Hello,

We sell farm machinery through dealers to growers and spraying contractors, and we want our own agricultural spraying quadcopter. It is for plots and slopes where a tractor does damage or can't go. We expect to sell 300 a year. Dealers will repair it, so worn or broken parts must come off with ordinary tools.

It should carry 25 litres (25 kg) of spray and weigh 27 kg without it, battery included. One sortie lasts 0.12 h, in which the tank empties. Hover with a full tank should draw no more than 8 kW, which is what we planned our field charging on. We need up to 5 l/min and a swath of at least 5 m from 2 m above the crop. The nozzles must take the ISO 8169 flat fan tips that our dealers stock.

The battery is settled: 51.8 V, 19 Ah, 984 Wh, 6.2 kg, in a case 200 x 228 x 90 mm. It has a handle and two 250 A sockets on one 200 x 90 end. The operator changes it at every refill, with gloves on and without tools.

Ready to fly, it must fit a 2.3 m square over the turning propellers, because it takes off from trailers and field tracks. In the van it gets a space 1.8 m long, 0.7 m wide and 0.75 m high, with the battery in. It must survive a level landing at three times its full weight.

It lives in spray chemicals, dust and sun at up to 40 °C, and is hosed down every evening. The pilot needs a forward view on the remote control.

Our aim is a works cost of 4,000 euros without the battery. Tooling has to pay back at our volume. Processes and suppliers are up to you.

Regards

**Design reasoning**

**What has to be lifted, and in what space**

With 27 kg of aircraft and 25 kg of liquid, take-off is 52 kg, or 510 N. Each of four rotors carries about 130 N in hover and needs a good deal more for gusts and climbing.

Propeller size comes from the 8 kW limit. At a given lift, hover power goes inversely with diameter. A 36 inch (914 mm) propeller needs about 6.5 N m at 2,450 rpm for 130 N. That is 6.5 x 257 = 1.67 kW at the shaft, 6.7 kW for four, and about 8 kW from the battery. A 30 inch propeller would take 8 x 36/30 = 9.6 kW, so I take 36.

The rotors could stand in a plus or an X. With the same 116 mm between neighbouring discs, a plus puts each rotor 728 mm from the centre and measures 2 x (728 + 457) = 2,370 mm both ways, so it would fit the square only if it were parked askew. The X, with its rotors 750 mm out, measures 1,945 x 2,004 mm.

**Getting it into the van**

The arms must fold. Folding them down fails: from the fold axis to the lamp at its end an arm measures 557 mm, and the axis is only 521 mm above the ground. So each arm swings 43.4° in its own plane about an upright pin, the front pair forward and the rear pair back.

Rigid propellers in line with the folded arms would make the aircraft 2 x (678 + 457) = 2,270 mm long, and turned across them 2 x (182 + 457) = 1,280 mm wide. I therefore hinge each blade 31 mm from the shaft and fold it inward. The arm lamps then set the length at 1,500 mm and the skids set the width at 573 mm.

**The arm and its hinge**

Full thrust is 235 N at 485 mm from the pin, or 114 N m. The 12 mm pin sits in both centre plates, whose mid-planes are 50.4 mm apart, so each plate takes 114/0.0504 = 2.3 kN in its own plane. That is about 80 MPa on the edge of the 10 mm hole in the lower one, against some 300 MPa that a quasi-isotropic carbon laminate bears. A spring plunger behind the pin locks the arm. Motor torque loads it with 12/0.0386 = 310 N. Its pin also comes up beside the folded arm and holds it there.

The outer arm is a bought carbon tube, 40 x 36 mm. Where it leaves its aluminium root the stress is 235 x 250 x 20/43,200 = 27 MPa. The same tube in aluminium would add about 0.1 kg per arm.

The centre plates are where the mass target decides. In 3 mm aluminium, laser cut, they would be cheap and take threads directly, but weigh about 0.9 kg more (0.27 m² x 3 mm x 1.15 g/cm³). I choose 3 mm carbon laminate, which its supplier routs to our drawing. Eighteen flanged steel inserts, glued in, take the screws of the lock plungers and of the bay's lid. A glass ply on both faces and sealed edges keep the carbon from corroding the aluminium that it touches. The cost aim pays for that.

**Drive**

Gears would allow a smaller, faster motor, but would put an oiled gearcase in the dust at each arm's end. I use a direct outrunner rated at 7 N m with a 12 N m peak. At 85 rpm/V a full pack gives 5,000 rpm without load. The shaft runs in two sealed 6902 bearings. The rotor pulls upward, so a retainer screwed under the lower inner ring carries the lift.

Each speed controller lies in the motor's aluminium mount, on a thermal pad under the rotor's wash. Two supply leads then run down the arm instead of three phase leads, and the heat stays out of the sealed electronics bay.

A blade of about 0.16 kg with its centre near 192 mm pulls 0.16 x 257² x 0.192 = 2.0 kN in hover and 3.7 kN at 3,300 rpm. The root is an I-section of glass-filled nylon round a brass bush. I estimate 31 MPa at the eye in hover and 55 MPa at full thrust. Moist nylon of this grade endures about 40 MPa, so full thrust has to stay a matter of bursts. A blade that breaks can kill, so its root must get 55/40 = 1.4 times the section, or a carbon-filled nylon that endures full thrust too, and pass a spin test. Filling the hollows beside the bush would give only 252/208 = 1.2 times, so the eye itself would have to grow.

**Tank, battery and balance**

The liquid hangs under the frame, and the battery lies in a bay in the tank's top, its centre 95 mm aft, balancing the filler's snout at the front. It slides in from the tail on a foam mat, two hook-and-loop straps hold it, and its two plugs face the operator. Pulling them isolates the aircraft.

Four 12 mm rods of 7075 aluminium pass the lower plate and hang from the upper one. With 35 kg of tank, liquid and battery, half a g sideways is 43 N per rod on a free length of 220 mm. That gives 9.5 N m, or 56 MPa.

**Spray**

Liquid runs through a screen, a three-way cock and a flow meter to two diaphragm pumps of 5 l/min. Each pump feeds the two nozzle stalks on one side. Stopping one does not clear its side at a field's edge, because from 2 m the other side's inner fans reach about 2.5 m past the middle in still air. That would take a separate shut-off for the inner tips, which the model lacks. Eight 02 tips pass 8 x 0.8 = 6.4 l/min at 3 bar, so 5 l/min needs 1.8 bar. A diaphragm valve above each pair stops dripping. The branches point 40° outward and inward, with the fans turned nearly across them.

**Keeping water out**

The power board, flight controller and radio sit in a formed tub with a gasketed lid. Every lead passes a rubber gland, and a membrane vent serves the barometer. The camera and antenna are sealed units outside it. Power leads, signal leads and the 6 mm spray hoses run inside the arms, with a loop at the pivot for the fold.

**How it is made at 300 a year**

The tank is rotationally moulded HDPE with its turned neck and outlet welded in. A blow mould would not pay back. Canopy, tub and lid are vacuum-formed ASA. Most metal parts are laser cut, turned or milled. Injection moulds go mainly to pieces needed in fours and eights: blades, lenses, stalk sockets and valve parts. The filler cap and its vent are the exceptions. Motor stators, magnets, pumps, fittings, twin nozzle bodies and electronic modules are bought; the power, speed controller and lamp boards are our own.

Assembly starts at the lower plate, with inserts, plungers, fold blocks and skids. The upper plate, tub and electronics follow, then the rods and the finished tank. Each arm is built complete. To take one out, the canopy and the bay's lid come off, its power plug, signal lead and hose are undone, the wall gland is taken out to let the plug pass, and the pin is drawn. Canopy, blades and battery go on last. For service the canopy comes off with four screws.

**Check against the brief**

None of the changes asked for above or below is in the model that follows; those to blades, motors and mass hold up its release.

- Flying size: met, 1,945 x 2,004 mm in a 2,300 mm square.
- Van space: met, 1,500 x 573 x 647 mm in 1,800 x 700 x 750 mm, with the blades folded inward.
- Mass: missed. I estimate 28.8 kg against 27. At 52 kg take-off it carries 23 kg of liquid; with 25 kg it takes off at 53.8 kg. The 1.8 kg too many has to be worked out of the arm roots, motor mounts and skids; it is a third of their 5.3 kg, so their strength must be checked again.
- 25 litres: to be tested by filling.
- 8 kW hover: missed with a full tank, at about 8 x (53.8/52)^1.5 = 8.4 kW; at 52 kg I estimate just 8 kW, so the target mass brings it only to the limit, and the draw must then be measured. With the tank full the motors need 6.7 of their rated 7 N m, which leaves little for hot days. They must pass a full-tank run at 40 °C or get a taller stator, which adds mass.
- Sortie of 0.12 h: to be flown. The draw falls from 8.4 to 3.3 kW, so about 5.7 kW x 0.12 h = 684 Wh, or 70 % of the pack. Hovering with the tank full lasts only about 5.6 minutes to a 20 % reserve.
- 5 l/min: within the ratings of pumps and tips, to be tested through screen and hoses. Emptying in 0.12 h takes only 3.5 l/min, at about 0.9 bar, where the fans may not open fully. For that rate eight 015 tips must come in the box; the model has only the 02 tips yet. They pass 8 x 0.6 = 4.8 l/min at 3 bar, and so need 1.6 bar. The tank's outlet screen is 100 mesh for their sake; 50 mesh would do only for the 02 tips.
- Swath: to be tested. In still air the fans reach 7 m across from 2 m, with a gap of about 0.8 m in the middle that the rotor wash has to fill. If it does not, the valves must be turned on their stalks until the inner fans reach the middle.
- ISO 8169 tips: met by the bought caps, which are specified to that standard.
- Battery: met for fit, with the 200 mm case in a 216 mm bay and 4 mm free under the leads above it, and for changing without tools. Its plugs and straps are still to be tested with gloves.
- Landing at three times the weight: to be tested. Each leg takes 400 N, which gives bending stresses of 90 MPa in the skid tube and 140 MPa in its joiner.
- Chemicals, hosing and heat: to be tested. The motors themselves are open, with varnished windings and sealed bearings.
- Forward view: a 120° camera at the nose is wired to the video radio; its picture on the remote control is still to be tested.
- Repair with ordinary tools: met for arms, blades and pumps, and for motors, which four screws hold. A speed controller's leads are soldered to its board, so they must get plugs there. Narrow spring clamps, which ordinary pliers open, hold the hoses on a pump's barbs. Ear clamps would need pincers, and the 8 mm behind each barb is too short for a screw clamp's usual 9 mm band. That the spring clamps hold the pump's 3.5 bar is still to be tested.
- Works cost and tooling: not costed, nor is the tooling's payback at 300 a year; both must be worked out before release. Formed covers and the rotationally moulded tank serve it; carbon plates count against it.

One more weak spot: the cock's handle hangs 27 mm above flat ground, so stubble can catch it and cut off the spray. The cock must sit higher or get a guard.

design.py (build123d, millimetres) builds the pieces and their assembly, and ends with product, the parts list, where each made piece names the folder of its shop programs. Its other words: bodies: what moves as one, the first standing still; joins: how the copies of a body hold; joints: a tree, each at 0 in the pose drawn; stops: copies that meet at the end of a range; springs: their two ends; cables: drawn only; order: each copy with the way it comes from, and how far; show: about six seconds of the product at work; carries: the load of its use; yearly: how many are made in a year; spec: the ratings, loads, sizes and flows of such a product; drives: what moves each axis; tools: tool points with their payload; balances: it walks, flies, swims or balances. Part 1 of 5:

FILE: design.py
"""Agricultural spraying quadcopter, 25 litres: X frame, folding arms, four direct-drive rotors, two pumps, four twin nozzles."""

import functools
import math

from build123d import *


UP, DOWN = (Align.CENTER, Align.CENTER, Align.MIN), (Align.CENTER, Align.CENTER, Align.MAX)
CUT = Mode.SUBTRACT
PITCH = {3: 0.5, 4: 0.7, 5: 0.8, 6: 1.0}  # ISO 261 coarse
CLEAR = {3: 3.4, 4: 4.5, 5: 5.5, 6: 6.6}  # ISO 273 medium
CAP_HEAD = {3: (5.5, 3, 2.5), 4: (7, 4, 3)}  # ISO 4762: across, high, key
BUTTON_HEAD = {3: (5.7, 1.65, 2), 4: (7.6, 2.2, 2.5), 6: (10.5, 3.3, 4)}  # ISO 7380
FLAT_HEAD = {3: (6.72, 1.86, 2), 4: (8.96, 2.48, 2.5), 6: (13.44, 3.72, 4)}  # ISO 10642
LOCK_NUT = {3: (5.5, 2.4, 4), 4: (7, 3.2, 5), 6: (10, 5.2, 7)}  # ISO 10511: across flats, hexagon, overall

# Layout: the nose points to -y. Arm 1 is front -x, then anticlockwise from above.
ARM_Z = 521
ARM_ANGLE = 46.6  # from the cross axis
MOTOR_R = 750  # wheelbase 1500
PIVOT_R = 265  # folds to 480 over the motors
FOLD = 90 - ARM_ANGLE
SIDES = [(-1, -1), (1, -1), (1, 1), (-1, 1)]
HEADINGS = [180 + ARM_ANGLE, -ARM_ANGLE, ARM_ANGLE, 180 - ARM_ANGLE]
HANDS = [1, -1, 1, -1]  # 1: the rotor turns anticlockwise from above
ROTOR_ANGLES = [2, 35, -6, 99]

# Centre frame
SHEET = 3.04
PLATE_GAP = 47.4
FLOOR_Z = ARM_Z - PLATE_GAP / 2
UNDER_Z = FLOOR_Z - SHEET
CEILING_Z = ARM_Z + PLATE_GAP / 2
DECK_Z = CEILING_Z + SHEET
LOWER_INSET, UPPER_INSET = 5, 8  # from the canopy's rim
PLATE_CORNER_R = PIVOT_R + 24
WELL, WELL_Y, WELL_R = (208, 244), -2, 22  # opening in the upper plate: wide, long
FLOOR_WINDOWS, FLOOR_WINDOW_R = [(0, 0, 80, 66), (-78, 0, 32, 108), (78, 0, 32, 108), (0, 90, 170, 44)], 10  # under the tub: centre, wide, long
STANDOFF_D, STANDOFF_TAP = 10, 9
PLATE_INSERT, PLATE_INSERT_T = {3: (5.5, 8), 4: (7, 10)}, 0.8  # threaded inserts glued into the laminate: hole, flange; the arms swing over their thin flanges
STANDOFFS = [(sx * x, sy * y) for sx, sy in SIDES for x, y in ((172, 48), (74, 184))]
GROMMET_AT, GROMMET_HOLE, GROMMET_BORE, GROMMET_D = [(78, -156), (76, 146)], 25, 19, 31  # outside the tub; they guard the pumps' leads and drain the floor
CLIP_W, CLIP_T, CLIP_LEGS, CLIP_EYE, CLIP_WASHER = 10, 1.2, 2.6, 8, 0.8  # nylon P-clips under the floor; the eye lies so far beyond the hose
CLIP_AT, CLIP_HEADING = [(56, -72), (104, 72)], 72  # on the hose of each rear arm
FEED_CLIP_AT, FEED_CLIP_HEADING = [(-6, 45), (92, -100)], -56  # on the rear pump's hose

# Sealed bay: a formed tub stands on the floor and rises through the well. Its lid lies on the deck and presses a gasket on the tub's flange, and every lead passes a gland
TUB_WALL, TUB_DRAFT, TUB_PLAY, TUB_EDGE_R, TUB_FLANGE, TUB_H = 1.6, 3, 1, 4, 7, DECK_Z - FLOOR_Z
TUB_BED = 0.1  # the outside of a formed sheet is not exact: a film of sealant evens it out under the floor and the flange
TUB_Z = FLOOR_Z + TUB_BED + TUB_WALL
TUB_GASKET_W, TUB_GASKET_T, TUB_GASKET_SEATED = 6, 3, 2
TUB_LID_STEP, TUB_LID_RIM, TUB_LID_DOME, TUB_LID_H, TUB_LID_DRAFT = 8.5, 21, -3, 17, 10  # the first three lie so far outside the well
TUB_LID_SCREW_OUT, TUB_LID_PITCH = 15.5, (100, 90)
TUB_LID_SCREWS = [(side * (WELL[0] / 2 + TUB_LID_SCREW_OUT), k * TUB_LID_PITCH[1]) for side in (-1, 1) for k in (-1, 0, 1)]
TUB_LID_SCREWS += [(sx * TUB_LID_PITCH[0] / 2, sy * (WELL[1] / 2 + TUB_LID_SCREW_OUT)) for sx, sy in SIDES]
ENTRY_HOLE, ENTRY_SQUEEZE, ENTRY_FLANGE, ENTRY_LIP = 35, 0.3, (40, 2), (0.8, 2.4)  # the hole passes an arm's plug; across, thick; proud, long
ENTRY_Z, FRONT_ENTRY_X, MAIN_ENTRY_AT, ENTRY_RING_R, MAIN_ENTRY_R = 522, 60, (0, 90), 11.5, 9.5
BREATHER_HEAD, BREATHER_BARB = (14, 3), (0.4, 4)  # a membrane vent lets the barometer breathe: across, high; proud, long
BREATHER_HOLE, BREATHER_SEAL = 8, 0.3

# Fold: x runs out along the arm from the pivot
PIVOT_D, PIVOT_PLAY, PIVOT_SPIGOT, PIVOT_SPIGOT_L, PIVOT_TAP = 12, 0.04, 10, 2.8, 12
PIVOT_HEAD, PIVOT_WASHER = (17, 4), 1.6  # the head: across flats, high
BUSH_OD, BUSH_L, BUSH_FLANGE, BUSH_WALL = 14, 7, 20, 1  # a wrapped bush is sold 0.03 to 0.07 over size, for an H7 hole
BLOCK_T, BLOCK_OPEN, BLOCK_FOLDED, BLOCK_TAP, BLOCK_CORNER_R = 11, 52, 22, 9, 3
BLOCK_HOLES_X = (-45, -27)  # the block is set against the pinned arm within its screws' clearance, which takes out the lock's play

ROOT_W, ROOT_CORNER = 45, 6
ROOT_BORE, ROOT_FLATS, ROOT_MOUTH = 39.6, 36, 1  # two flats in the bore thicken the walls that hold the bushes, and stop the tube
ROOT_TAIL, ROOT_SQUARE, ROOT_END, ROOT_END_D = -64, 122, 235, 42
ROOT_CORNER_R = (ROOT_W / 2 - ROOT_CORNER) * math.sqrt(2) + ROOT_CORNER
LOCK_D, LOCK_HOLE, LOCK_STROKE, LOCK_SPIGOT = 8, 8.1, 10, (12, 2.5)  # an index plunger under the floor, outside the canopy, springs into the open arm's tail
LOCK_X = -(ROOT_W + LOCK_HOLE) / 2 / math.sin(math.radians(FOLD))  # here its pin also comes up beside the folded arm, and keeps it folded
LOCK_FLANGE, LOCK_SCREWS_X, LOCK_BODY, LOCK_KNOB = (40, 18, 5), (-15, 15), (14, 20), (21, 20)  # long, wide, thick; across, long
TUBE_D, TUBE_BORE, TUBE_GLUE, TUBE_SEAT = 40, 36, 0.2, 100
TUBE_END, TUBE_NOTCH = 34.5, (19.5, 22)  # past the motor's axis; a notch under the wire way: long, wide
BUNG_X, BUNG_T, BUNG_SQUEEZE = -70, 5, 0.3  # a rubber bung keeps what the hose slots let in from the lamp
TUBE_LEAD_IN, ROOT_PINS_X = 0.5, (146, 164)  # pins from below clock the tube in its root while the glue sets
TUBE_L = MOTOR_R + TUBE_END - PIVOT_R - ROOT_END + TUBE_SEAT
HOSE_IN_X, HOSE_OUT_X, HOSE_SLOT = 42, -134, (26, 8)  # from the pivot; from the motor; long, wide
FLAP_R, FLAP_HALF, FLAP_T, FLAP_FOOT_X = 44.5, 20, 2, 25  # a flap on the arm closes the notch that the folded arm needs in the canopy: from the pivot, half its length

# Motor mount: origin where the motor's axis meets the arm's
BOX_X, BOX_W, BOX_Z, BOX_EDGE_R = (-92, 47), 60, (21, 46), 2
FIN_GROOVES, FIN_GROOVE = (22.4, 25.2, 28), (1.4, 1.5)
CLAMP_D, CLAMP_BORE, CLAMP_X = 46, 40.1, -52
LUG_W, LUG_Z, LUG_END, LUG_CHAMFER, SLIT = 30, -32, 30, 5, 2
CLAMP_SCREWS_X, CLAMP_SCREW_Z, CLAMP_SEAT_Y = (-42, -13, 16), -26, 9
JACK_X, JACK_TAP = -4.5, (LUG_W + 1) / 2  # a screw put into this hole spreads the clamp
SIDE_SLOT, SIDE_SLOT_Y, SIDE_HOLES_X, SIDE_HOLE_D, LENS_SCREW_X = (22, 7.5), 15.5, (-11, 9), 3, 40
CLAMP_PIN_X, CLAMP_PIN_L = SIDE_HOLES_X[0], 6  # pins clock the mount on its tube
MOTOR_SCREW = 24  # four M4 on a 48 mm square
MOTOR_SCREWS = [(sx * MOTOR_SCREW, sy * MOTOR_SCREW) for sx, sy in SIDES]
NOTCH_W, NOTCH_R, NOTCH_Y, NOTCH_Z = 11, 1.8, 20, 24
REBATE_WALL, POCKET_WALL, COLUMN_R, CORNER_R = 1.5, 4.5, 5, 3.5
LEDGE_Z, PAD_T, PAD_SEATED, PAD_BAY_X, RELIEF_Z = 29.5, 1, 0.8, (-76, 5.5), 25
RELIEFS = [(-75.5, 20, 30), (-45, 12, 42), (12, 56, 30), (-71, 10, 37)]  # room under the controller's leads: centre x, long, wide
WIRE_WAY = (25, 18, 22)  # centre x, long, wide
GLAND, GLAND_Z, GLAND_SQUEEZE = (22, 26, 5), 21, 0.3  # a rubber plug shuts the wire way: its seat's length and width, its thickness
LID_T, LID_PLAY, HOOD_X, HOOD_W, HOOD_H, HOOD_WALL, HOOD_STEP = 3, 0.2, (-88, -60), 46, 15, 2, (14, 6)
HOOD_MOUTH = (44, 7)  # the room in the hood is wider where the capacitors' cans stand in it: wide, deep
HOOD_CHAMFER, RAMP_R, SCALLOP_D, SCALLOPS = 1, 52.5, 6, [(-57, side * 21.5) for side in (1, -1)]  # the step runs out in a ramp under the motor
MOTOR_Z = BOX_Z[1] + 0.2  # the lid stands proud of the box, so that the motor always clamps it on its bead of sealant
LID_Z = MOTOR_Z - LID_T
LID_PILOT = (27.9, 2)  # centres the motor by its bearing bore: across, high
PHASE_PIN, PHASE_SOCKET, PHASE_HOLE, BOOT_SQUEEZE = (5, 9), (6, 11), 8, 0.6  # bullet plugs, across and long, join the motor to its controller as it is set on the lid

# Speed controller, in the mount's coordinates
BOARD_T, BOARD_HOLE, SUPPLY_LEAD_HOLE, PHASE_LEAD_HOLE = 1.6, 3.2, 4.4, 4.4
ESC_X, ESC_W, ESC_NOTCH, ESC_TAP = (-86, 26.5), 48, (14, 6), 5.3
ESC_SCREWS = [(x, y) for x in (-81, 8.5) for y in (-19.5, 19.5)]
ESC_SUPPLY, ARM_LEAD_D = [(21, 6.5), (21, -6.5)], 5  # plus, minus; 10 AWG
SIGNAL_WAY, LAMP_WAY, SIGNAL_D = (30, 4), (30, -4), 3
ESC_SIGNAL, ESC_LAMP = (-3, 18.5), (-3, -18.5)
PAD_X, PAD_W, PAD_WINDOW, PAD_TONGUE = (-64, -20), 48, (10, 39), (12, 36)  # the tongue passes between the motor screws' columns: long, wide
PAD_GRADE = "ceramic-filled silicone gap filler, 3 W/mK, Shore 00 50, 6 kV"

# Motor: z from the face on which it sits
MOTOR_D = 116
BASE_FOOT_D, BASE_RIM_D, BASE_CONE_H, BASE_RIM_H, BASE_H, BASE_TAP = 86, 112, 7, 10, 34, 9.5
STATOR_BORE, STATOR_SHOULDER_D, STATOR_D, STATOR_Z, STATOR_H = 72, 78, 104, 14, 18
SLOTS, YOKE_D, TOOTH_W, SHOE_W, SHOE_T, COIL_W, COIL_END = 36, 80, 3.4, 7, 1.2, 6.6, 3
SPOKE_W, WINDOW_R = 8, (18, 33.5)  # a spoke runs to each motor screw
VENTS, VENT_D, VENT_R = 18, 10, 46.5
PHASES, PHASE_D = [(-VENT_R * math.cos(k * math.tau / VENTS), VENT_R * math.sin(k * math.tau / VENTS)) for k in (-1, 0, 1)], 4  # up three of the vents
BEARING = (15, 28, 7)  # 6902, sealed, clearance C3
BEARING_Z, LIP_D, SEAT_PRESS, JOURNAL_PLAY = (8, 25), 24, 0.02, 0.01  # N7 and g5: the shaft slides in, and its retainer clamps the inner rings and their spacer
CIRCLIP = (29.4, 1.3, 1.2)  # DIN 472 for a 28 bore: groove, its width, ring
SPACER_RING = (BEARING[1] - 0.1, LIP_D + 0.5, BEARING_Z[1] - BEARING_Z[0] - BEARING[2])  # outside, bore, high
INNER_SPACER = (19, BEARING[0] + 0.2, SPACER_RING[2])
RING_Z, RING_H, RING_BORE = 11.5, 25, 110
POLES, MAGNET_T, MAGNET_W = 40, 2.5, 7
BELL_Z, BELL_TOP, BELL_T, BELL_SPIGOT_L, BELL_BORE, BELL_PRESS = RING_Z + RING_H, 45, 3, 4.2, 106, 0.09  # the ring is shrunk on with retaining compound; heat only tightens it
BELL_SLOTS, BELL_SLOT_Z, BELL_SLOT_H, BELL_SLOT_D, BELL_SLOT_R = 16, (38, 40.4), 1.4, 20, 61
SHAFT_FLANGE_D, SHAFT_FLANGE_T, SHAFT_COLLAR_D, PILOT_D, PILOT_TOP, SHAFT_SHORT = 40, 5, 19, 12, 50, 0.5  # the shaft ends so far inside the lower bearing
SHAFT_TAP, RETAINER_T = 12, 5

# Propeller: z from the bell's top
PROP_R, BLADE_PIVOT = 457, 31
HUB_L, HUB_W, HUB_H, HUB_D, POST_L, HUB_SCREW_SEAT = 92, 30, 11, 44, 25, 7
HUB_SCREWS = [(sx * 11, sy * 11) for sx, sy in SIDES]  # four M4 on a 31 mm circle
BLADE_T, BLADE_EYE_D, SLEEVE_D, BLADE_PLAY = 12, 36, 10, 0.1  # a blade pulls 2 kN in loaded hover and 3.7 kN at full thrust
# The root is an I-section, as a connecting rod is: a solid web with a boss round the bush, and a rim that runs out along both edges of the neck
ROOT_WEB, ROOT_BOSS_D, ROOT_RIM, ROOT_DRAFT = 5.4, 21, 4.2, 0.5  # boss and rim are so much narrower at the top
ROOT_RUN_OUT = [(6, BLADE_EYE_D, BLADE_T), (24, BLADE_EYE_D, 7), (40, 32, 1.6)]  # from the pivot, wide, high
BLADE_GATE_FLAT = 0.5  # at the eye's tail, where the gate is cut off
BLADE_BUSH_D, BLADE_BUSH_GROOVE = 15, (14.2, 3)  # moulded into the eye, which it spares the pin's point load: across; its groove, across and wide
SHIM, DISC, DISC_GAP = (20, 10.5, 1), (20, 10.2, 0.5, 1.15), 0.85  # a DIN 2093 C disc spring (outside, bore, thick, free height) presses the blade between two nylon washers
BLADE_Z, POST_H = SHIM[2] + BLADE_T / 2, BLADE_T + 2 * SHIM[2] + DISC_GAP
BLADE_FOLD = 91.5
TOP_PLATE, TOP_BAR, TOP_HOLES, TOP_HOLE, BOLT_HOLE = (94, 34, 3), (76, 14, 6), (-16, 0, 16), (13, 8), 6.2
EDGE_LAND = 0.8
# radius, chord, leading edge ahead of the pivot line, pitch angle, thickness, fullness (1 a flat bar, 0 an aerofoil)
BLADE_ROWS = [(31, 35, 17.5, 0, 5.2, 1), (50, 35, 17.5, 0, 5.8, 1), (72, 44, 21, 6, 5.9, 0.9), (100, 66, 25, 18, 5.9, 0.2), (140, 90, 32, 20, 5.6, 0), (190, 91, 33, 18, 5.4, 0),
              (255, 80, 30, 16, 5.1, 0), (340, 64, 25, 14, 4.2, 0), (405, 51, 21, 12, 3.1, 0), (435, 42, 16, 11, 2.3, 0), (PROP_R, 14, -10, 10, 1.6, 0)]

# Arm lamp: z runs outward from the clamp's end
LENS_SPIGOT, LENS_SPIGOT_L, LENS_BORE, LENS_D, LENS_SIDE, LENS_H, LENS_FACE_D, LENS_WALL = 39.8, 12, 36.4, 45, 14, 25, 25, 2.2
LOBE_W, LOBE_DROP, LOBE_H, LENS_HOLE = 22, 35, 17, 4.2
LENS_RIBS, LENS_RIB_H = 10, 9
LAMP_D, LAMP_Z, LAMP_SCREWS, LAMP_HOLE, LAMP_PLUG = 33, 4, [(-13.2, 0), (13.2, 0)], 2.7, (0, -10)

# Nozzle stalk
STALK_X = -2
NOZZLE_PLATE, NOZZLE_PLATE_SCREWS = (68, 40), [(x, y) for x in (-27, 27) for y in (-8, 8)]
SOCKET_D, SOCKET_H, SOCKET_L, SOCKET_NECK, SOCKET_WALL, SOCKET_SCREW_X = 40, 12, 63, (23.6, 22), 2.4, 11
STALK_D, STALK_BORE, STALK_L, STALK_SLOT, STALK_SLOT_Z = 16, 13, 93, (20, 8), -60
COLLAR_D, COLLAR_Z, COLLAR_H, COLLAR_RIM_D, EAR_Y, EAR_Z, EAR_W = 21, 16, 20, 25, -13.5, 29, 8
FINE_PITCH = 1.5  # of the valve cap's thread, which is cut after moulding
CUP_D, CUP_BORE, CUP_BACK, CUP_MOUTH, SEAT_D, SEAT_BORE, RIB_W = 28, 23, -11, 25.5, 7, 3.4, 5.8  # inside
CUP_THREAD, VALVE_LEAD_IN = 10.5, (28.6, 1)  # two turns stay spare when the cap clamps the diaphragm; the cap's mouth: across, long
INLET, INLET_THREAD, INLET_BOSS, INLET_CORE = (11.5, 16), (6, 5), (12, 2), 4.4  # a push-in fitting, across and high, screws into a boss in the collar
DROP_D, DROP_BORE, DROP_Z = 20, 14, -37
DIAPHRAGM_T, DIAPHRAGM_SQUEEZE = 1.5, 0.35
VALVE_CAP_D, VALVE_SKIRT, DOME_D, DOME_BORE, DOME_H = 33, 8.5, 19, 14, 17
PLUNGER_D, PLUNGER_FLAT, PLUNGER_T, PLUNGER_STEM, SPRING_D, SPRING_WIRE, SPRING_FREE = 13.4, 6, 2.5, (6, 10), 9, 0.8, 18
VALVE_LIFT = DOME_H - 2.5 - DIAPHRAGM_SQUEEZE - PLUNGER_T - PLUNGER_STEM[1]
SPRING_L = DOME_H - 2.5 - PLUNGER_T - DIAPHRAGM_SQUEEZE
NUT_D, NUT_DEPTH, NUT_WING, FORK_Z, FORK_ANGLE = 27, 14, 17, -24, 40
HEAD_D, HEAD_BORE, HEAD_FACE, HEAD_WALL = 22.5, 12.5, 9, 3
LUG_D, LUG_OUT, LUG_BACK, QUARTER_TURN = 4, 2.2, 6, 80  # the two lugs of a sprayer's quarter-turn joint: across, proud, behind the mouth
BRANCH_D, BRANCH_BORE, BRANCH_L, BRANCH_END_D, BRANCH_END_L = 14, 6, 39, 18, 11
SEAL_T, SEAL_SEATED, NUT_SEAL_D = 2, 1.7, 17.5
TIP_FLANGE, TIP_D, TIP_L, TIP_FLATS = (15, 2), 9.5, 11, 8  # flat fan tip to ISO 8169; its flats lie along its slot
FAN_TURN = 70  # the fans lie across their fork, a little askew: each wets a band from 24 to 56 degrees out, and the rotor's wash carries it down
TIP_CAP_D, TIP_CAP_SKIRT_D, TIP_CAP_L, TIP_CAP_WING = 22.6, 31, 13, 20
TIP_CAP_BACK = SEAL_SEATED + TIP_FLANGE[1] - TIP_CAP_L
UNION_D, UNION_L, REDUCER_L, HOSE_D, FEED_D = 13, 38, 40, 6, 8

# Canopy: half of it, mirrored about x = 0
CANOPY_WALL, RIM_Z, CANOPY_EDGE_R = 2, 490, 4
CANOPY_DRAFT = 3
RIM = [(0, -204), (62, -204), (192, -247), (232, -208), (186, 0)]  # front quarter; the rear is its mirror image
EAVE_Z, EAVE_FRONT, EAVE_SIDE = 553, (189, -244), (229, -205)
PEAK, RIDGE_POINT = (78, -115, 632), (88, -123, 624)
CAMERA_NOTCH, NOTCH_END_D, NOTCH_AHEAD = (128, 49), 63, 10  # wide, high; its ends are round about a line ahead of the rim
FOLD_NOTCH_H, FOLD_NOTCH_PLAY = 55.5, 3  # the folded arm lies in it, and its flap swings past the end
CANOPY_SCREW_Y, CANOPY_SCREW_Z = 88, 521
BRACKET_W, BRACKET_FOOT, BRACKET_H, BRACKET_R, BRACKET_HOLES = 16, 34, 32, 3.1, (-29, -19)

# Landing gear
SKID_D, SKID_WALL, SKID_BEND_R = 25, 2, 70
CROSS_Y, CROSS_Z, SKID_X, SKID_Y = 188, 470, 274, 340
JOINER_COLLAR, JOINER_L, JOINER_BORE = 2, 70, 17
SKID_HALF = [(JOINER_COLLAR / 2, -CROSS_Y, CROSS_Z), (155, -CROSS_Y, CROSS_Z), (SKID_X, -SKID_Y, 246), (SKID_X, -SKID_Y, SKID_D / 2), (SKID_X, -178, SKID_D / 2), (SKID_X, -52, 73)]
SKID_PATH = SKID_HALF + [(x, -y, z) for x, y, z in reversed(SKID_HALF)]
SADDLE_X, SADDLE_W, SADDLE_L, SADDLE_SCREW, SADDLE_GAP, STRAP_H = 101, 14, 46, 17.5, 1, 17

# Tank: z from the underside of its shoulders. Its neck and outlet boss are turned and spin-welded in
TANK_Z, TANK_H, TANK_WALL = 248, 140, 3
TANK_BOX = [[(0, 0, TANK_H), (1, 0, TANK_H), (0, 1, TANK_H)], [(0, 0, 0), (1, 0, 0), (0, 1, 0)], [(205, 0, 0), (205, 1, 0), (200, 0, TANK_H)],
            [(0, -208, 0), (1, -208, 0), (0, -208, TANK_H)], [(0, 208, 0), (1, 208, 0), (0, 165, TANK_H)], [(205, -118, 0), (135, -208, 0), (132, -208, TANK_H)]]
KEEL_FRONT, KEEL_REAR, SUMP = ((-190, 0), (-68, -150)), ((180, 0), (130, -130)), (-45, -168)  # y, z
KEEL_SIDE = ((170, 0), (68, -148))  # x, z
KEEL = [[(0, 0, 60), (1, 0, 60), (0, 1, 60)], [(KEEL_SIDE[0][0], 0, 0), (KEEL_SIDE[0][0], 1, 0), (KEEL_SIDE[1][0], 0, KEEL_SIDE[1][1])],
        [(0, *KEEL_FRONT[0]), (1, *KEEL_FRONT[0]), (0, *KEEL_FRONT[1])], [(0, *KEEL_REAR[0]), (1, *KEEL_REAR[0]), (0, *KEEL_REAR[1])],
        [(0, *KEEL_REAR[1]), (1, *KEEL_REAR[1]), (0, *SUMP)], [(170, 20, 0), (108, 180, 0), (68, 70, -148)], [(170, -128, 0), (126, -190, 0), (68, -68, -148)]]
TANK_CORNER_R, TANK_EDGE_R, KEEL_R, BLEND_R, GROOVE_R, GROOVE_EDGE_R = 36, 11, 20, 8, 3, 6
BAY_W, BAY_FRONT, BAY_Z = 216, -160, 94
NOSE_AT, NOSE_R, NOSE_DIP, NOSE_FLARE, NOSE_L, NECK_TILT, NECK_SEAT = (0, -290, 132), 65, 41, 4, 150, 15, 21
OUTLET_Y, OUTLET_Z, OUTLET_D, OUTLET_HOLE = -17, -176, 50, 36
ROD_X, ROD_Y, ROD_D, LUG_H, GROOVE_D, ROD_HOLE, ROD_STUD, ROD_TAP, ROD_WASHER = 184, 72, 12, 24, 30, 9, 55, 12, 3
EYE_SLEEVE, EYE_FLANGE = (8.7, 6.2, LUG_H - 0.2), (18, 2)  # a sleeve takes the nut's force past the tank's eye: across, bore, long; its flange
ROD_Z, ROD_PLAY = TANK_Z + LUG_H + EYE_FLANGE[1], 0.1
ROD_L = CEILING_Z - ROD_Z  # it passes the lower plate and hangs from the upper one, so that the two share its bending
STUB_D, STUB_L, STUB_FLANGE, INSERT_D, INSERT_L = 10, 10, (14, 1.5), 7, 9.5
NECK_D, NECK_BORE, NECK_H, NECK_FLANGE, NECK_PITCH, NECK_SPIGOT = 110, 94, 24, (116, 3), 4, 100
NECK_RELIEF, CAP_LEAD_IN = (104.5, 4.15), (111, 5)  # the thread runs out in a groove, and begins inside the cap's mouth: across, long
CAP_D, CAP_H, CAP_WALL, CAP_RIBS, CAP_RIB, VENT_HOLE = 116, 24, 2.6, 20, (6, 3), 8
GASKET_SEAT, GASKET_D, GASKET_T = (104.4, 1.5), 105, 2.5  # the seat: across, deep
STRAINER, STRAINER_RIM = (99, 92, 74, 64), 2  # rim, top, bottom, deep
G14 = (13.157, 1.337)  # ISO 228 G1/4: major diameter, pitch
BOSS_D, BOSS_H = 42, 7
SUMP_THREAD, SUMP_RELIEF, SUMP_HEAD, SUMP_NOTCHES, SUMP_NOTCH = 30, (27.8, 3), 6, 8, (12, 1.5)  # a plug unscrews from the boss with the outlet's screen; its finger notches: across, deep
SUMP_TOP, SUMP_SEAL_D, SUMP_LEAD_IN = SEAL_SEATED + BOSS_H + TANK_WALL - 1, 40, (30.6, 2.2)  # the last: across, deep
SCREEN, SCREEN_SEAT, SCREEN_GROOVE = (24, 22), (20, 4), (19.2, 2)  # the screen, its spigot, and the groove into which its lip snaps: across, high
COCK_X, COCK_BARREL, COCK_PLUG_D, COCK_BORE, COCK_PORT, COCK_HANDLE = 92, 26, 18, 8, (19, 30), (36, 10, 9)  # from the outlet; a port: across, long

# Pumps: z stands off the tank's face, x runs up the slope
PUMP_PLATE, PUMP_PLATE_T, PUMP_PLATE_HOLES, PUMP_FEET = (104, 76), 4.76, [(sx * 45, sy * 31) for sx, sy in SIDES], [(x, y) for x in (-34, 10) for y in (-30, 30)]
PUMP_MOTOR_D, PUMP_MOTOR_X, PUMP_AXIS_Z, PUMP_HEAD, PUMP_PORT = 52, (-62, 2), 34, (50, 52, 60), (25, 44, 38)
BARB, SPRING_CLAMP = (9.5, 10.5, 5), (12, 0.6, 6, 5.5)  # stem, crest, long; a clamp behind each barb: bore, thick, wide, its tabs' length
COVER_X, COVER_T = PUMP_MOTOR_X[1] + PUMP_HEAD[0] / 2 - 4, 7
BASE_COVER_Z, HEAD_SCREW_AT = (4, 12), (12, 36)  # the head stands on the cover of its eccentric's room; the screw in its end face: y, z
COVER_SCREWS = [(COVER_X + sx * 17, sy * 17) for sx, sy in SIDES]
PUMP_DOWN = (106, 72)  # down the front slope and the rear one
METER_AT, METER_HOLES = (70, 10), [(0, -22), (0, 22)]  # down the +x flank and along y

# Electrics
BATTERY, BATTERY_Y = (200, 228, 90), 95  # 4.1 litres; it slides into the tank's bay from behind, where it balances the liquid
HANDLE, HANDLE_BAR, HANDLE_Z, PACK_SOCKETS = (120, 40), 12, 16, [(-22, 54), (22, 54)]  # on the pack's rear face: wide, proud; its sockets: x, z
TRAY_T, TRAY_R, TRAY_FLANGE, TRAY_L, TRAY_SPACER, SPACER_H, MAT_T = 1.52, 1.6, 16, BATTERY[1] - 4, (8, 4.3, 5), 12, 4
TRAY_SLOT, TRAY_SLOT_PITCH = (80, 11), (18, 100)
MAT, MAT_HOLE = (BATTERY[0] - 8, TRAY_L - 4, 6), 10  # wide, long, corner
LINER, LINER_SEATED = (TRAY_L - 6, 9, 3), 2.7  # foam strips between the tray's flanges and the battery: long, wide, thick
TRAY_SCREWS = [(sx * 50, sy * 50) for sx, sy in SIDES]
BELT_X, BELT_W, BELT_T = 78, 25, 1.5
PDB, PDB_T = (110, 96), 3.2
PDB_SCREWS = [(sx * 49, sy * 42) for sx, sy in SIDES]
PDB_Z = TUB_Z + SPACER_H
ARM_SOCKETS = [(sx * 44, sy * 19) for sx, sy in SIDES]
MAIN_LEADS, MAIN_LEAD_D, MAIN_LEAD_HOLE = [(x, 32) for x in (-21, -7, 7, 21)], 8.5, 6.6  # 6 AWG: minus, plus, plus, minus
SMALL_SOCKETS = [(-26, -39), (0, -39), (26, -39)]  # power module, rear pump, front pump
XT30, QS10, QS12 = (10.2, 5.2, 9), (30, 14, 14), (36, 17, 16)  # long, wide, high
XT30_PINS, QS10_PINS, QS12_PITCH = (5, 1.8), (14, 7.2), 17  # pitch, hole
CONTROLLER, CONTROLLER_AT, DAMPING_T = (66, 44, 16), (0, -82), 3
MODULE, RECEIVER_AT, POWER_MODULE_AT = (34, 52, 14), (72, 84), (-74, -84)
ANTENNA_D, ANTENNA_H, ANTENNA_AT, ANTENNA_WAY = 46, 15, (0, -170), ((0, -162), 12)  # its lead leaves its underside: where, and the hole in the deck
AERIAL_D, AERIAL_L, AERIAL_STUD, AERIALS = 10, 60, 13, [(-150, 92), (150, 92)]  # the receiver's two aerials hang under the carbon floor
CAMERA, CAMERA_FACE_Y, CAMERA_LAMP_X, CAMERA_SCREWS = (118, 40, 40), -219, 37, [(-25, -186), (25, -186)]
COAX_D, SHEATH_D = 3, 5
# The holes of a wall gland, anticlockwise from the lowest, and of the battery's: place, across
ENTRY_HOLES = [((ENTRY_RING_R * math.sin(k * math.tau / 7), -ENTRY_RING_R * math.cos(k * math.tau / 7)), ARM_LEAD_D if 1 < k < 6 else SIGNAL_D) for k in range(7)]
MAIN_ENTRY_HOLES = [((sx * MAIN_ENTRY_R / math.sqrt(2), sy * MAIN_ENTRY_R / math.sqrt(2)), MAIN_LEAD_D) for sx, sy in SIDES]
MANIFOLD_AT, MANIFOLD_D, MANIFOLD_L, MANIFOLD_PORTS, TIE_X = (0, -CROSS_Y - SKID_D / 2 - 9, CROSS_Z), 18, 74, (-22.5, -7.5, 7.5, 22.5), 33


def spun(*profile):
    """A body of revolution about z from (radius, z) corners."""
    with BuildPart() as body:
        with BuildSketch(Plane.XZ):
            Polygon(*profile, align=None)
        revolve(axis=Axis.Z)
    return body.part


@functools.cache
def tap_hole(d, depth):
    """A blind tapped hole going down from the origin, with the tap drill's run-out and point."""
    core, floor = (d - PITCH[d]) / 2, depth + 2 * PITCH[d]
    return spun((0, 0), (d / 2, 0), (d / 2, -depth), (core, -depth), (core, -floor), (0, -floor - 0.6 * core))


def facet(corners, inside):
    """The plane through three corners that looks away from a point inside."""
    a, b, c = map(Vector, corners)
    normal = (b - a).cross(c - a).normalized()
    return Plane(a, z_dir=normal if normal.dot(a - Vector(inside)) > 0 else -normal)


def faceted(facets, inside, inset):
    """The body that these facets and their mirror images enclose."""
    with BuildPart() as body:
        with Locations(inside):
            Box(900, 900, 900)
        for corners in facets:
            for side in (1, -1):
                split(bisect_by=facet([(side * x, y, z) for x, y, z in corners], inside).offset(-inset), keep=Keep.BOTTOM)
    return body.part


def creases(part):
    """The edges at which two faces meet at an angle."""
    faces = {}
    for face in part.faces():
        for edge in face.edges():
            faces.setdefault(edge, []).append(face)
    return [e for e, pair in faces.items() if len(pair) == 2 and pair[0].normal_at(e @ 0.5).get_angle(pair[1].normal_at(e @ 0.5)) > 3]


def spot(place, *point):
    """Where a point of a placed piece lies in the product."""
    return tuple(round(v, 3) for v in (place * Pos(*point)).position)


def way(place, *direction):
    return tuple(round(v, 5) for v in (place * Pos(*direction)).position - place.position)


ARMS = [Rot(0, 0, a) * Pos(PIVOT_R, 0, ARM_Z) for a in HEADINGS]
FOLDS = [hand * FOLD for hand in HANDS]
BLOCKS = [arm * Rot(0 if hand < 0 else 180, 0, 0) for arm, hand in zip(ARMS, HANDS)]
MOUNTS = [arm * Pos(MOTOR_R - PIVOT_R, 0, 0) for arm in ARMS]
MOTORS = [mount * Pos(0, 0, MOTOR_Z) for mount in MOUNTS]
ROTORS = [motor * Rot(0, 0, a - heading) for motor, a, heading in zip(MOTORS, ROTOR_ANGLES, HEADINGS)]
HUBS = [rotor * Pos(0, 0, BELL_TOP) for rotor in ROTORS]
BLADES = [hub * Rot(0, 0, a) * Pos(BLADE_PIVOT, 0, HUB_H + BLADE_Z) for hub in HUBS for a in (0, 180)]
LENSES = [mount * Plane((BOX_X[1], 0, 0), x_dir=(0, 1, 0), z_dir=(1, 0, 0)).location for mount in MOUNTS]
SOCKETS = [mount * Pos(STALK_X, 0, LUG_Z - SHEET) for mount in MOUNTS]
VALVES = [socket * Pos(0, 0, -SOCKET_H - STALK_L - COLLAR_Z) * Rot(0, 0, (180 if sy > 0 else 0) - heading) for socket, heading, (sx, sy) in zip(SOCKETS, HEADINGS, SIDES)]
VALVE_MOUTHS = [valve * Pos(0, CUP_MOUTH, 0) * Rot(-90, 0, 0) for valve in VALVES]
FORKS = [valve * Pos(0, 0, DROP_Z - SEAL_SEATED + NUT_DEPTH) for valve in VALVES]
BRANCHES = [Pos(0, 0, FORK_Z) * Rot(0, 180 + side * FORK_ANGLE, 0) for side in (1, -1)]
OUTLETS = [fork * branch * Pos(0, 0, BRANCH_L) for fork in FORKS for branch in BRANCHES]
UNIONS = [mount * Pos(-66, 0, -72) * Rot(0, 114, 0) for mount in MOUNTS]  # they hang in the nozzles' hoses
SADDLES = [Pos(sx * SADDLE_X, sy * CROSS_Y, CROSS_Z) for sx, sy in SIDES]
RODS = [(sx * ROD_X, sy * ROD_Y) for sx, sy in SIDES]
TANK = Pos(0, 0, TANK_Z)
NECK = Pos(*NOSE_AT) * Rot(NECK_TILT, 0, 0) * Pos(0, 0, NECK_SEAT)
FILLER_CAP = TANK * NECK * Pos(0, 0, NECK_H + SEAL_SEATED)
OUTLET = Pos(0, OUTLET_Y, OUTLET_Z)
TRAY = TANK * Pos(0, BATTERY_Y, BAY_Z + STUB_FLANGE[1] + TRAY_SPACER[2])
PACK = TRAY * Pos(0, 0, TRAY_T + MAT_T)
MAIN_PLACES = [PACK * Pos(x, BATTERY[1] / 2, z) * Rot(-90, 0, 0) * Rot(0, 0, 180 if x > 0 else 0) for x, z in PACK_SOCKETS]
TUB, TUB_LID = Pos(0, WELL_Y, FLOOR_Z + TUB_BED), Pos(0, WELL_Y, DECK_Z)
BOARD = Pos(0, 0, PDB_Z)
BOARD_TOP = BOARD * Pos(0, 0, PDB_T)
ARM_PLACES, SMALL_PLACES = [Pos(x, y) * Rot(0, 0, math.copysign(90, x)) for x, y in ARM_SOCKETS], [Pos(*at) for at in SMALL_SOCKETS]  # on the board; minus is at each socket's chamfered end
LOCKS = [arm * Pos(LOCK_X, 0, UNDER_Z - ARM_Z) * Rot(180, 0, 0) for arm in ARMS]
EYE = Pos(0, CAMERA_FACE_Y, FLOOR_Z + CAMERA[1] / 2) * Rot(90, 0, 0)
SIDE_SKEW = math.degrees(math.atan2(RIM[3][0] - RIM[4][0], -RIM[3][1]))
END_SKEW = math.degrees(math.atan2(RIM[1][1] - RIM[2][1], RIM[2][0] - RIM[1][0]))
END_WALL = Rot(0, 0, ARM_ANGLE - END_SKEW)  # from an arm's coordinates: x runs along the canopy's end wall toward the corner, and -y through it


def on_slope(top, bottom, down):
    """A place on a face of the keel, so far down from its top; x runs up the slope."""
    top, bottom = Vector(top), Vector(bottom)
    rise = (top - bottom).normalized()
    outward = Vector(rise.X, rise.Y, 0).normalized() * rise.Z - Vector(0, 0, math.hypot(rise.X, rise.Y))
    return Plane(top - rise * down, x_dir=rise, z_dir=outward).location


def on_tub_wall(heading, along=0):
    """A place on the outside of the tub's wall, in the tub's coordinates; z points outward, and y up."""
    out = WELL[heading // 90 % 2] / 2 - TUB_PLAY - (DECK_Z - ENTRY_Z) * math.tan(math.radians(TUB_DRAFT))
    return Rot(0, 0, heading + 90) * Pos(along, -out, ENTRY_Z - FLOOR_Z) * Rot(90 + TUB_DRAFT, 0, 0)


ENTRIES = [on_tub_wall(180, WELL_Y), on_tub_wall(0, -WELL_Y), on_tub_wall(270, FRONT_ENTRY_X)]  # the -x arms, the +x arms, the accessories
MAIN_ENTRY, BREATHER_SEAT = Pos(MAIN_ENTRY_AT[0], MAIN_ENTRY_AT[1] - WELL_Y) * Rot(180, 0, 0), on_tub_wall(90)
TUB_SCREWS = [(x, y - WELL_Y) for x, y in PDB_SCREWS]
DECK_SCREWS = [spot(TUB_LID, *at)[:2] for at in TUB_LID_SCREWS]
PUMP_SEATS = [on_slope((0, *a), (0, *b), down) for (a, b), down in zip((KEEL_FRONT, KEEL_REAR), PUMP_DOWN)]
PUMP_PLATES = [TANK * seat * Pos(0, 0, STUB_FLANGE[1]) for seat in PUMP_SEATS]
PUMPS = [plate * Pos(0, 0, PUMP_PLATE_T) for plate in PUMP_PLATES]
METER_SEAT = on_slope(*[(x, -METER_AT[1], z) for x, z in KEEL_SIDE], METER_AT[0])
METER = TANK * METER_SEAT * Pos(0, 0, STUB_FLANGE[1])
TANK_INSERTS = [seat * Pos(*at) for seat in PUMP_SEATS for at in PUMP_PLATE_HOLES] + [METER_SEAT * Pos(*at) for at in METER_HOLES]
TANK_INSERTS += [Pos(x, y + BATTERY_Y, BAY_Z) for x, y in TRAY_SCREWS]
SPARE_INSERTS = [Plane((side * 95, TANK_BOX[3][0][1], 114), z_dir=(0, -1, 0)).location for side in (-1, 1)] + [Pos(side * 75, 0, BAY_Z) for side in (-1, 1)]
# Canopy brackets: origin on the plate, under the inside of the canopy's wall; x points outward
BRACKET_X = RIM[4][0] + CANOPY_SCREW_Y * math.tan(math.radians(SIDE_SKEW))
BRACKET_IN = CANOPY_WALL + (FLOOR_Z - RIM_Z) * math.tan(math.radians(CANOPY_DRAFT))
BRACKETS = [Pos(sx * BRACKET_X, sy * CANOPY_SCREW_Y, FLOOR_Z) * Rot(0, 0, (0 if sx > 0 else 180) - sx * sy * SIDE_SKEW) * Pos(-BRACKET_IN, 0, 0) for sx, sy in SIDES]
BRACKET_EYE = Rot(0, -CANOPY_DRAFT, 0) * Pos(0, 0, CANOPY_SCREW_Z - FLOOR_Z) * Rot(0, 90, 0)
CANOPY_SCREWS = [bracket * BRACKET_EYE * Pos(0, 0, CANOPY_WALL) for bracket in BRACKETS]
BLOCK_HOLES = [(x, -(ROOT_W + BLOCK_T) / 2) for x in BLOCK_HOLES_X] + [spot(Rot(0, 0, -FOLD), BLOCK_FOLDED - 7, -(ROOT_W + BLOCK_T) / 2)[:2]]
FRAME_SCREWS = STANDOFFS + [spot(block, *at)[:2] for block in BLOCKS for at in BLOCK_HOLES]
PIVOTS = [spot(arm, 0, 0)[:2] for arm in ARMS]
LOCK_HOLES, LOCK_SCREWS = ([spot(lock, x, 0)[:2] for lock in LOCKS for x in xs] for xs in ([0], LOCK_SCREWS_X))
SADDLE_SCREWS = [spot(saddle, 0, side * SADDLE_SCREW)[:2] for saddle in SADDLES for side in (-1, 1)]
BRACKET_SCREWS = [spot(bracket, x, 0)[:2] for bracket in BRACKETS for x in BRACKET_HOLES]
# Hose clips: origin on the floor's underside, over the hose, which runs along y
ARM_CLIPS = [Pos(sx * x, y, UNDER_Z) * Rot(0, 0, 90 + sx * CLIP_HEADING) * Rot(180, 0, 0) for sx in (1, -1) for x, y in CLIP_AT]
FEED_CLIPS = [Pos(*at, UNDER_Z) * Rot(0, 0, 90 + FEED_CLIP_HEADING) * Rot(180, 0, 0) for at in FEED_CLIP_AT]
CLIP_EYES = [clip * Pos(d / 2 + CLIP_EYE, 0) for clips, d in ((ARM_CLIPS, HOSE_D), (FEED_CLIPS, FEED_D)) for clip in clips]
CLIP_SCREWS = [spot(eye, 0, 0)[:2] for eye in CLIP_EYES]


# Centre frame

def rim_outline():
    front = RIM[1:] + [(x, -y) for x, y in reversed(RIM[1:-1])]
    return front + [(-x, y) for x, y in reversed(front)]


def plate_outline(inset):
    with BuildSketch() as outline:
        Polygon(*rim_outline(), align=None)
        offset(amount=-inset, kind=Kind.INTERSECTION)
        with Locations(*[Rot(0, 0, a) * Pos(PLATE_CORNER_R + 20, 0) for a in HEADINGS]):
            Rectangle(40, 140, mode=CUT)
        fillet(outline.vertices(), 8)
    return outline.sketch


def round_well(out):
    """The outline that lies so far outside the well."""
    with BuildSketch() as outline:
        RectangleRounded(WELL[0] + 2 * out, WELL[1] + 2 * out, WELL_R + out)
    return outline.sketch


def make_lower_plate():
    with BuildPart() as plate:
        with BuildSketch():
            add(plate_outline(LOWER_INSET))
            for spots, d in ((PIVOTS, PIVOT_SPIGOT), (LOCK_HOLES, LOCK_SPIGOT[0]), (LOCK_SCREWS, PLATE_INSERT[4][0]), (FRAME_SCREWS + SADDLE_SCREWS, CLEAR[4]), (RODS, ROD_D + ROD_PLAY),
                             (BRACKET_SCREWS + PDB_SCREWS + CAMERA_SCREWS, CLEAR[3]), (AERIALS, CLEAR[6]), (GROMMET_AT, GROMMET_HOLE)):
                with Locations(*spots):
                    Circle(d / 2, mode=CUT)
            for x, y, wide, long in FLOOR_WINDOWS:
                with Locations((x, y)):
                    RectangleRounded(wide, long, FLOOR_WINDOW_R, mode=CUT)
        extrude(amount=SHEET)
        with Locations(*[(*at, SHEET) for at in CLIP_SCREWS]):
            CounterSinkHole(CLEAR[4] / 2, FLAT_HEAD[4][0] / 2, counter_sink_angle=90)
    return plate.part


def make_upper_plate():
    with BuildPart() as plate:
        with BuildSketch():
            add(plate_outline(UPPER_INSET))
            with Locations((0, WELL_Y)):
                add(round_well(0), mode=CUT)
            for spots, d in ((PIVOTS, PIVOT_D), (FRAME_SCREWS, CLEAR[4]), (RODS, CLEAR[6]), (DECK_SCREWS, PLATE_INSERT[3][0]), (ANTENNA_WAY[:1], ANTENNA_WAY[1])):
                with Locations(*spots):
                    Circle(d / 2, mode=CUT)
        extrude(amount=SHEET)
    return plate.part


def plate_insert(d):
    """Its flange lies on the plate's far side, at z = 0, and takes the screw's pull."""
    hole, flange = PLATE_INSERT[d]
    shank = hole / 2 - 0.05
    return spun((d / 2, -SHEET), (shank, -SHEET), (shank, 0), (flange / 2, 0), (flange / 2, PLATE_INSERT_T), (d / 2, PLATE_INSERT_T))


def make_standoff():
    with BuildPart() as post:
        Cylinder(STANDOFF_D / 2, PLATE_GAP)
        chamfer(post.edges().filter_by(GeomType.CIRCLE), 0.5)
        with Locations(Pos(0, 0, PLATE_GAP / 2), Pos(0, 0, -PLATE_GAP / 2) * Rot(180, 0, 0)):
            add(tap_hole(4, STANDOFF_TAP), mode=CUT)
    return post.part


def block_corners():
    """One face stops the arm's tail when it is open, the other its side when it is folded."""
    near, far, lean, folded = ROOT_W / 2, ROOT_W / 2 + BLOCK_T, math.tan(math.radians(FOLD / 2)), Rot(0, 0, -FOLD)
    return [(-BLOCK_OPEN, -near), (-BLOCK_OPEN, -far), (-far * lean, -far), spot(folded, BLOCK_FOLDED, -far)[:2], spot(folded, BLOCK_FOLDED, -near)[:2], (-near * lean, -near)]


def make_fold_block():
    with BuildPart() as block:
        with BuildSketch() as outline:
            Polygon(*block_corners(), align=None)
            fillet(outline.vertices(), BLOCK_CORNER_R)
        extrude(amount=PLATE_GAP / 2, both=True)
        with Locations(*[Pos(*at, side * PLATE_GAP / 2) * Rot(90 - 90 * side, 0, 0) for at in BLOCK_HOLES for side in (1, -1)]):
            add(tap_hole(4, BLOCK_TAP), mode=CUT)
    return block.part


def pivot_profile():
    """From the spigot in the lower plate up to the head, which lies on the upper one."""
    journal, spigot, floor, deck = (PIVOT_D - PIVOT_PLAY) / 2, (PIVOT_SPIGOT - PIVOT_PLAY) / 2, -PLATE_GAP / 2, PLATE_GAP / 2 + SHEET
    tip, top, flat = floor - PIVOT_SPIGOT_L, deck + PIVOT_HEAD[1], PIVOT_HEAD[0] / 2
    return [(spigot - 0.4, tip), (spigot, tip + 0.4), (spigot, floor), (journal - 0.3, floor), (journal, floor + 0.3), (journal, deck), (flat + 1.5, deck), (flat + 1.5, top - 1), (flat - 0.2, top)]


def make_pivot_pin():
    profile = pivot_profile()
    tip, top = profile[0][1], profile[-1][1]
    with BuildPart() as pin:
        with BuildSketch(Plane.XY.offset(tip)):
            RegularPolygon(PIVOT_HEAD[0] / 2, 6, major_radius=False)
        extrude(amount=top - tip)
        add(spun((0, tip), *profile, (0, top)), mode=Mode.INTERSECT)
        with Locations(Pos(0, 0, tip) * Rot(180, 0, 0)):
            add(tap_hole(6, PIVOT_TAP), mode=CUT)
    return pin.part


def make_canopy_bracket():
    lean = math.radians(CANOPY_DRAFT)
    with BuildPart() as bracket:
        with BuildSketch(Plane.XZ) as side:
            top = Vector(-BRACKET_H * math.sin(lean), BRACKET_H * math.cos(lean))
            heel = (-SHEET / math.cos(lean) - SHEET * math.tan(lean), SHEET)
            Polygon((-BRACKET_FOOT, 0), (0, 0), top, top - Vector(math.cos(lean), math.sin(lean)) * SHEET, heel, (-BRACKET_FOOT, SHEET), align=None)
            fillet(side.vertices().sort_by_distance(heel)[0], BRACKET_R)
            fillet(side.vertices().sort_by_distance((0, 0))[0], BRACKET_R + SHEET)
        extrude(amount=BRACKET_W / 2, both=True)
        with Locations(BRACKET_EYE, *[Pos(x, 0) for x in BRACKET_HOLES]):
            Cylinder(3 / 2, 2 * SHEET + 1, mode=CUT)
    return bracket.part


def canopy_body(inset):
    """The canopy's outside, or with an inset its inside: a star-shaped wall under a faceted roof."""
    inside, lean = (0, 0, RIM_Z + 30), math.tan(math.radians(CANOPY_DRAFT))
    front, side = (*EAVE_FRONT, EAVE_Z), (*EAVE_SIDE, EAVE_Z)
    rear = (front[0], -front[1], EAVE_Z)
    across = lambda p: (-p[0], *p[1:])
    roof = [[PEAK, across(PEAK), front], [PEAK, across(PEAK), rear], [PEAK, side, (side[0], 0, EAVE_Z)], [RIDGE_POINT, front, side]]
    with BuildPart() as body:
        for z in (RIM_Z - 10, PEAK[2] + 10):
            with BuildSketch(Plane.XY.offset(z)):
                Polygon(*rim_outline(), align=None)
                if gap := inset + (z - RIM_Z) * lean:
                    offset(amount=-gap, kind=Kind.INTERSECTION)
        loft(ruled=True)
        add(faceted(roof, inside, inset), mode=Mode.INTERSECT)
        fillet([e for e in body.edges() if e.center().Z > EAVE_Z - 8 and abs((e % 0.5).Z) < 0.9], CANOPY_EDGE_R - inset)
    return body.part


CANOPY_CORNER_R = min(spot(Rot(0, 0, ARM_ANGLE), *corner)[0] for corner in RIM[2:4]) - 7


def fold_notch(block):
    """The centre of the round notch beside an arm; like the camera's, it lies ahead of the rim."""
    rim = spot((BLOCKS[1] * END_WALL).inverse(), *RIM[1])[1]
    inside = NOTCH_AHEAD + CANOPY_WALL + FOLD_NOTCH_H * math.tan(math.radians(CANOPY_DRAFT))
    return spot(block * END_WALL, math.sqrt((NOTCH_END_D / 2) ** 2 - inside ** 2) - FLAP_HALF - FOLD_NOTCH_PLAY, rim - NOTCH_AHEAD)[:2]


FOLD_NOTCHES = [fold_notch(block) for block in BLOCKS]

def make_canopy():
    with BuildPart() as canopy:
        add(canopy_body(0))
        add(canopy_body(CANOPY_WALL), mode=CUT)
        split(bisect_by=Plane.XY.offset(RIM_Z), keep=Keep.TOP)
        with Locations(*[Rot(0, 0, a) * Pos(CANOPY_CORNER_R + 20, 0, ARM_Z) for a in HEADINGS]):  # the arms leave by the open corners
            Box(40, 100, 200, mode=CUT)
        with BuildSketch(Plane.XY.offset(RIM_Z)), Locations((0, RIM[0][1] - NOTCH_AHEAD)):
            SlotOverall(CAMERA_NOTCH[0], NOTCH_END_D)
        extrude(amount=CAMERA_NOTCH[1], mode=CUT)
        with Locations(*[(*at, RIM_Z) for at in FOLD_NOTCHES]):
            Cylinder(NOTCH_END_D / 2, FOLD_NOTCH_H, align=UP, mode=CUT)
        with Locations(*CANOPY_SCREWS):
            Cylinder(CLEAR[3] / 2, 10, mode=CUT)
    return canopy.part


# Sealed bay

def tub_body(inset):
    """The tub's outside up to the top of its flange, or with an inset the room in it."""
    with BuildPart() as body:
        rim = Plane.XY.offset(TUB_H + inset)
        extrude(rim * round_well(-TUB_PLAY - inset), amount=-TUB_H, taper=TUB_DRAFT)
        fillet(body.faces().sort_by(Axis.Z)[0].edges(), TUB_EDGE_R - inset)
        extrude(rim * round_well(TUB_FLANGE), amount=TUB_WALL)
        fillet(body.faces().filter_by(Plane.XY).sort_by(Axis.Z)[1].inner_wires()[0].edges(), TUB_PLAY + inset)
    return body.part


def make_bay_tub():
    with BuildPart() as tub:
        add(tub_body(0))
        add(tub_body(TUB_WALL), mode=CUT)
        for places, d in (([*ENTRIES, MAIN_ENTRY], ENTRY_HOLE), ([BREATHER_SEAT], BREATHER_HOLE), (TUB_SCREWS, CLEAR[3])):
            with Locations(*places):
                Cylinder(d / 2, 3 * TUB_WALL, mode=CUT)
    return tub.part


def tub_lid_body(grow):
    """The room under the lid, or grown by a wall its outside: a rim, a step over the gasket, and a dome over the leads."""
    step = TUB_BED + TUB_WALL + TUB_GASKET_SEATED
    with BuildPart() as body:
        extrude(Plane.XY.offset(grow) * round_well(TUB_LID_RIM), amount=-TUB_WALL)
        for out, low, high, edge in ((TUB_LID_STEP, 0, step, 1), (TUB_LID_DOME, step, TUB_LID_H, TUB_EDGE_R)):
            extrude(Plane.XY.offset(low + grow) * round_well(out + grow), amount=high - low, taper=TUB_LID_DRAFT)
            fillet(body.faces().sort_by(Axis.Z)[-1].edges(), edge + grow)
    return body.part


def make_bay_lid():
    with BuildPart() as lid:
        add(tub_lid_body(TUB_WALL))
        add(tub_lid_body(0), mode=CUT)
        with Locations(*TUB_LID_SCREWS):
            Cylinder(CLEAR[3] / 2, TUB_WALL, align=UP, mode=CUT)
    return lid.part


def make_bay_gasket():
    """Closed-cell EPDM sponge; drawn free."""
    with BuildPart() as gasket:
        extrude(round_well(TUB_GASKET_W), amount=TUB_GASKET_T)
        extrude(round_well(0), amount=TUB_GASKET_T, mode=CUT)
    return gasket.part


def entry_gland(holes):
    """z = 0 is the tub's outside. It is moulded over size, so that the wall closes it on the leads; the slit by which each lead is laid in is left out"""
    r, (flange, thick), (proud, long) = ENTRY_HOLE / 2 + ENTRY_SQUEEZE, ENTRY_FLANGE, ENTRY_LIP
    with BuildPart() as gland:
        add(spun((0, -TUB_WALL - thick), (flange / 2, -TUB_WALL - thick), (flange / 2, -TUB_WALL), (r, -TUB_WALL), (r, 0), (r + proud, 0), (r + proud, 0.4), (r - proud, long), (0, long)))
        for at, d in holes:
            with Locations(at):
                Hole(d / 2)
    return gland.part


def make_wall_gland():
    return entry_gland(ENTRY_HOLES)


def make_battery_gland():
    return entry_gland(MAIN_ENTRY_HOLES)


# Arm

def root_profile():
    """The extruded section."""
    with BuildSketch() as bore:
        Circle(ROOT_BORE / 2)
        Rectangle(ROOT_W, ROOT_FLATS, mode=Mode.INTERSECT)
    with BuildSketch() as profile:
        RectangleRounded(ROOT_W, ROOT_W, ROOT_CORNER)
        add(bore.sketch, mode=CUT)
    return profile.sketch
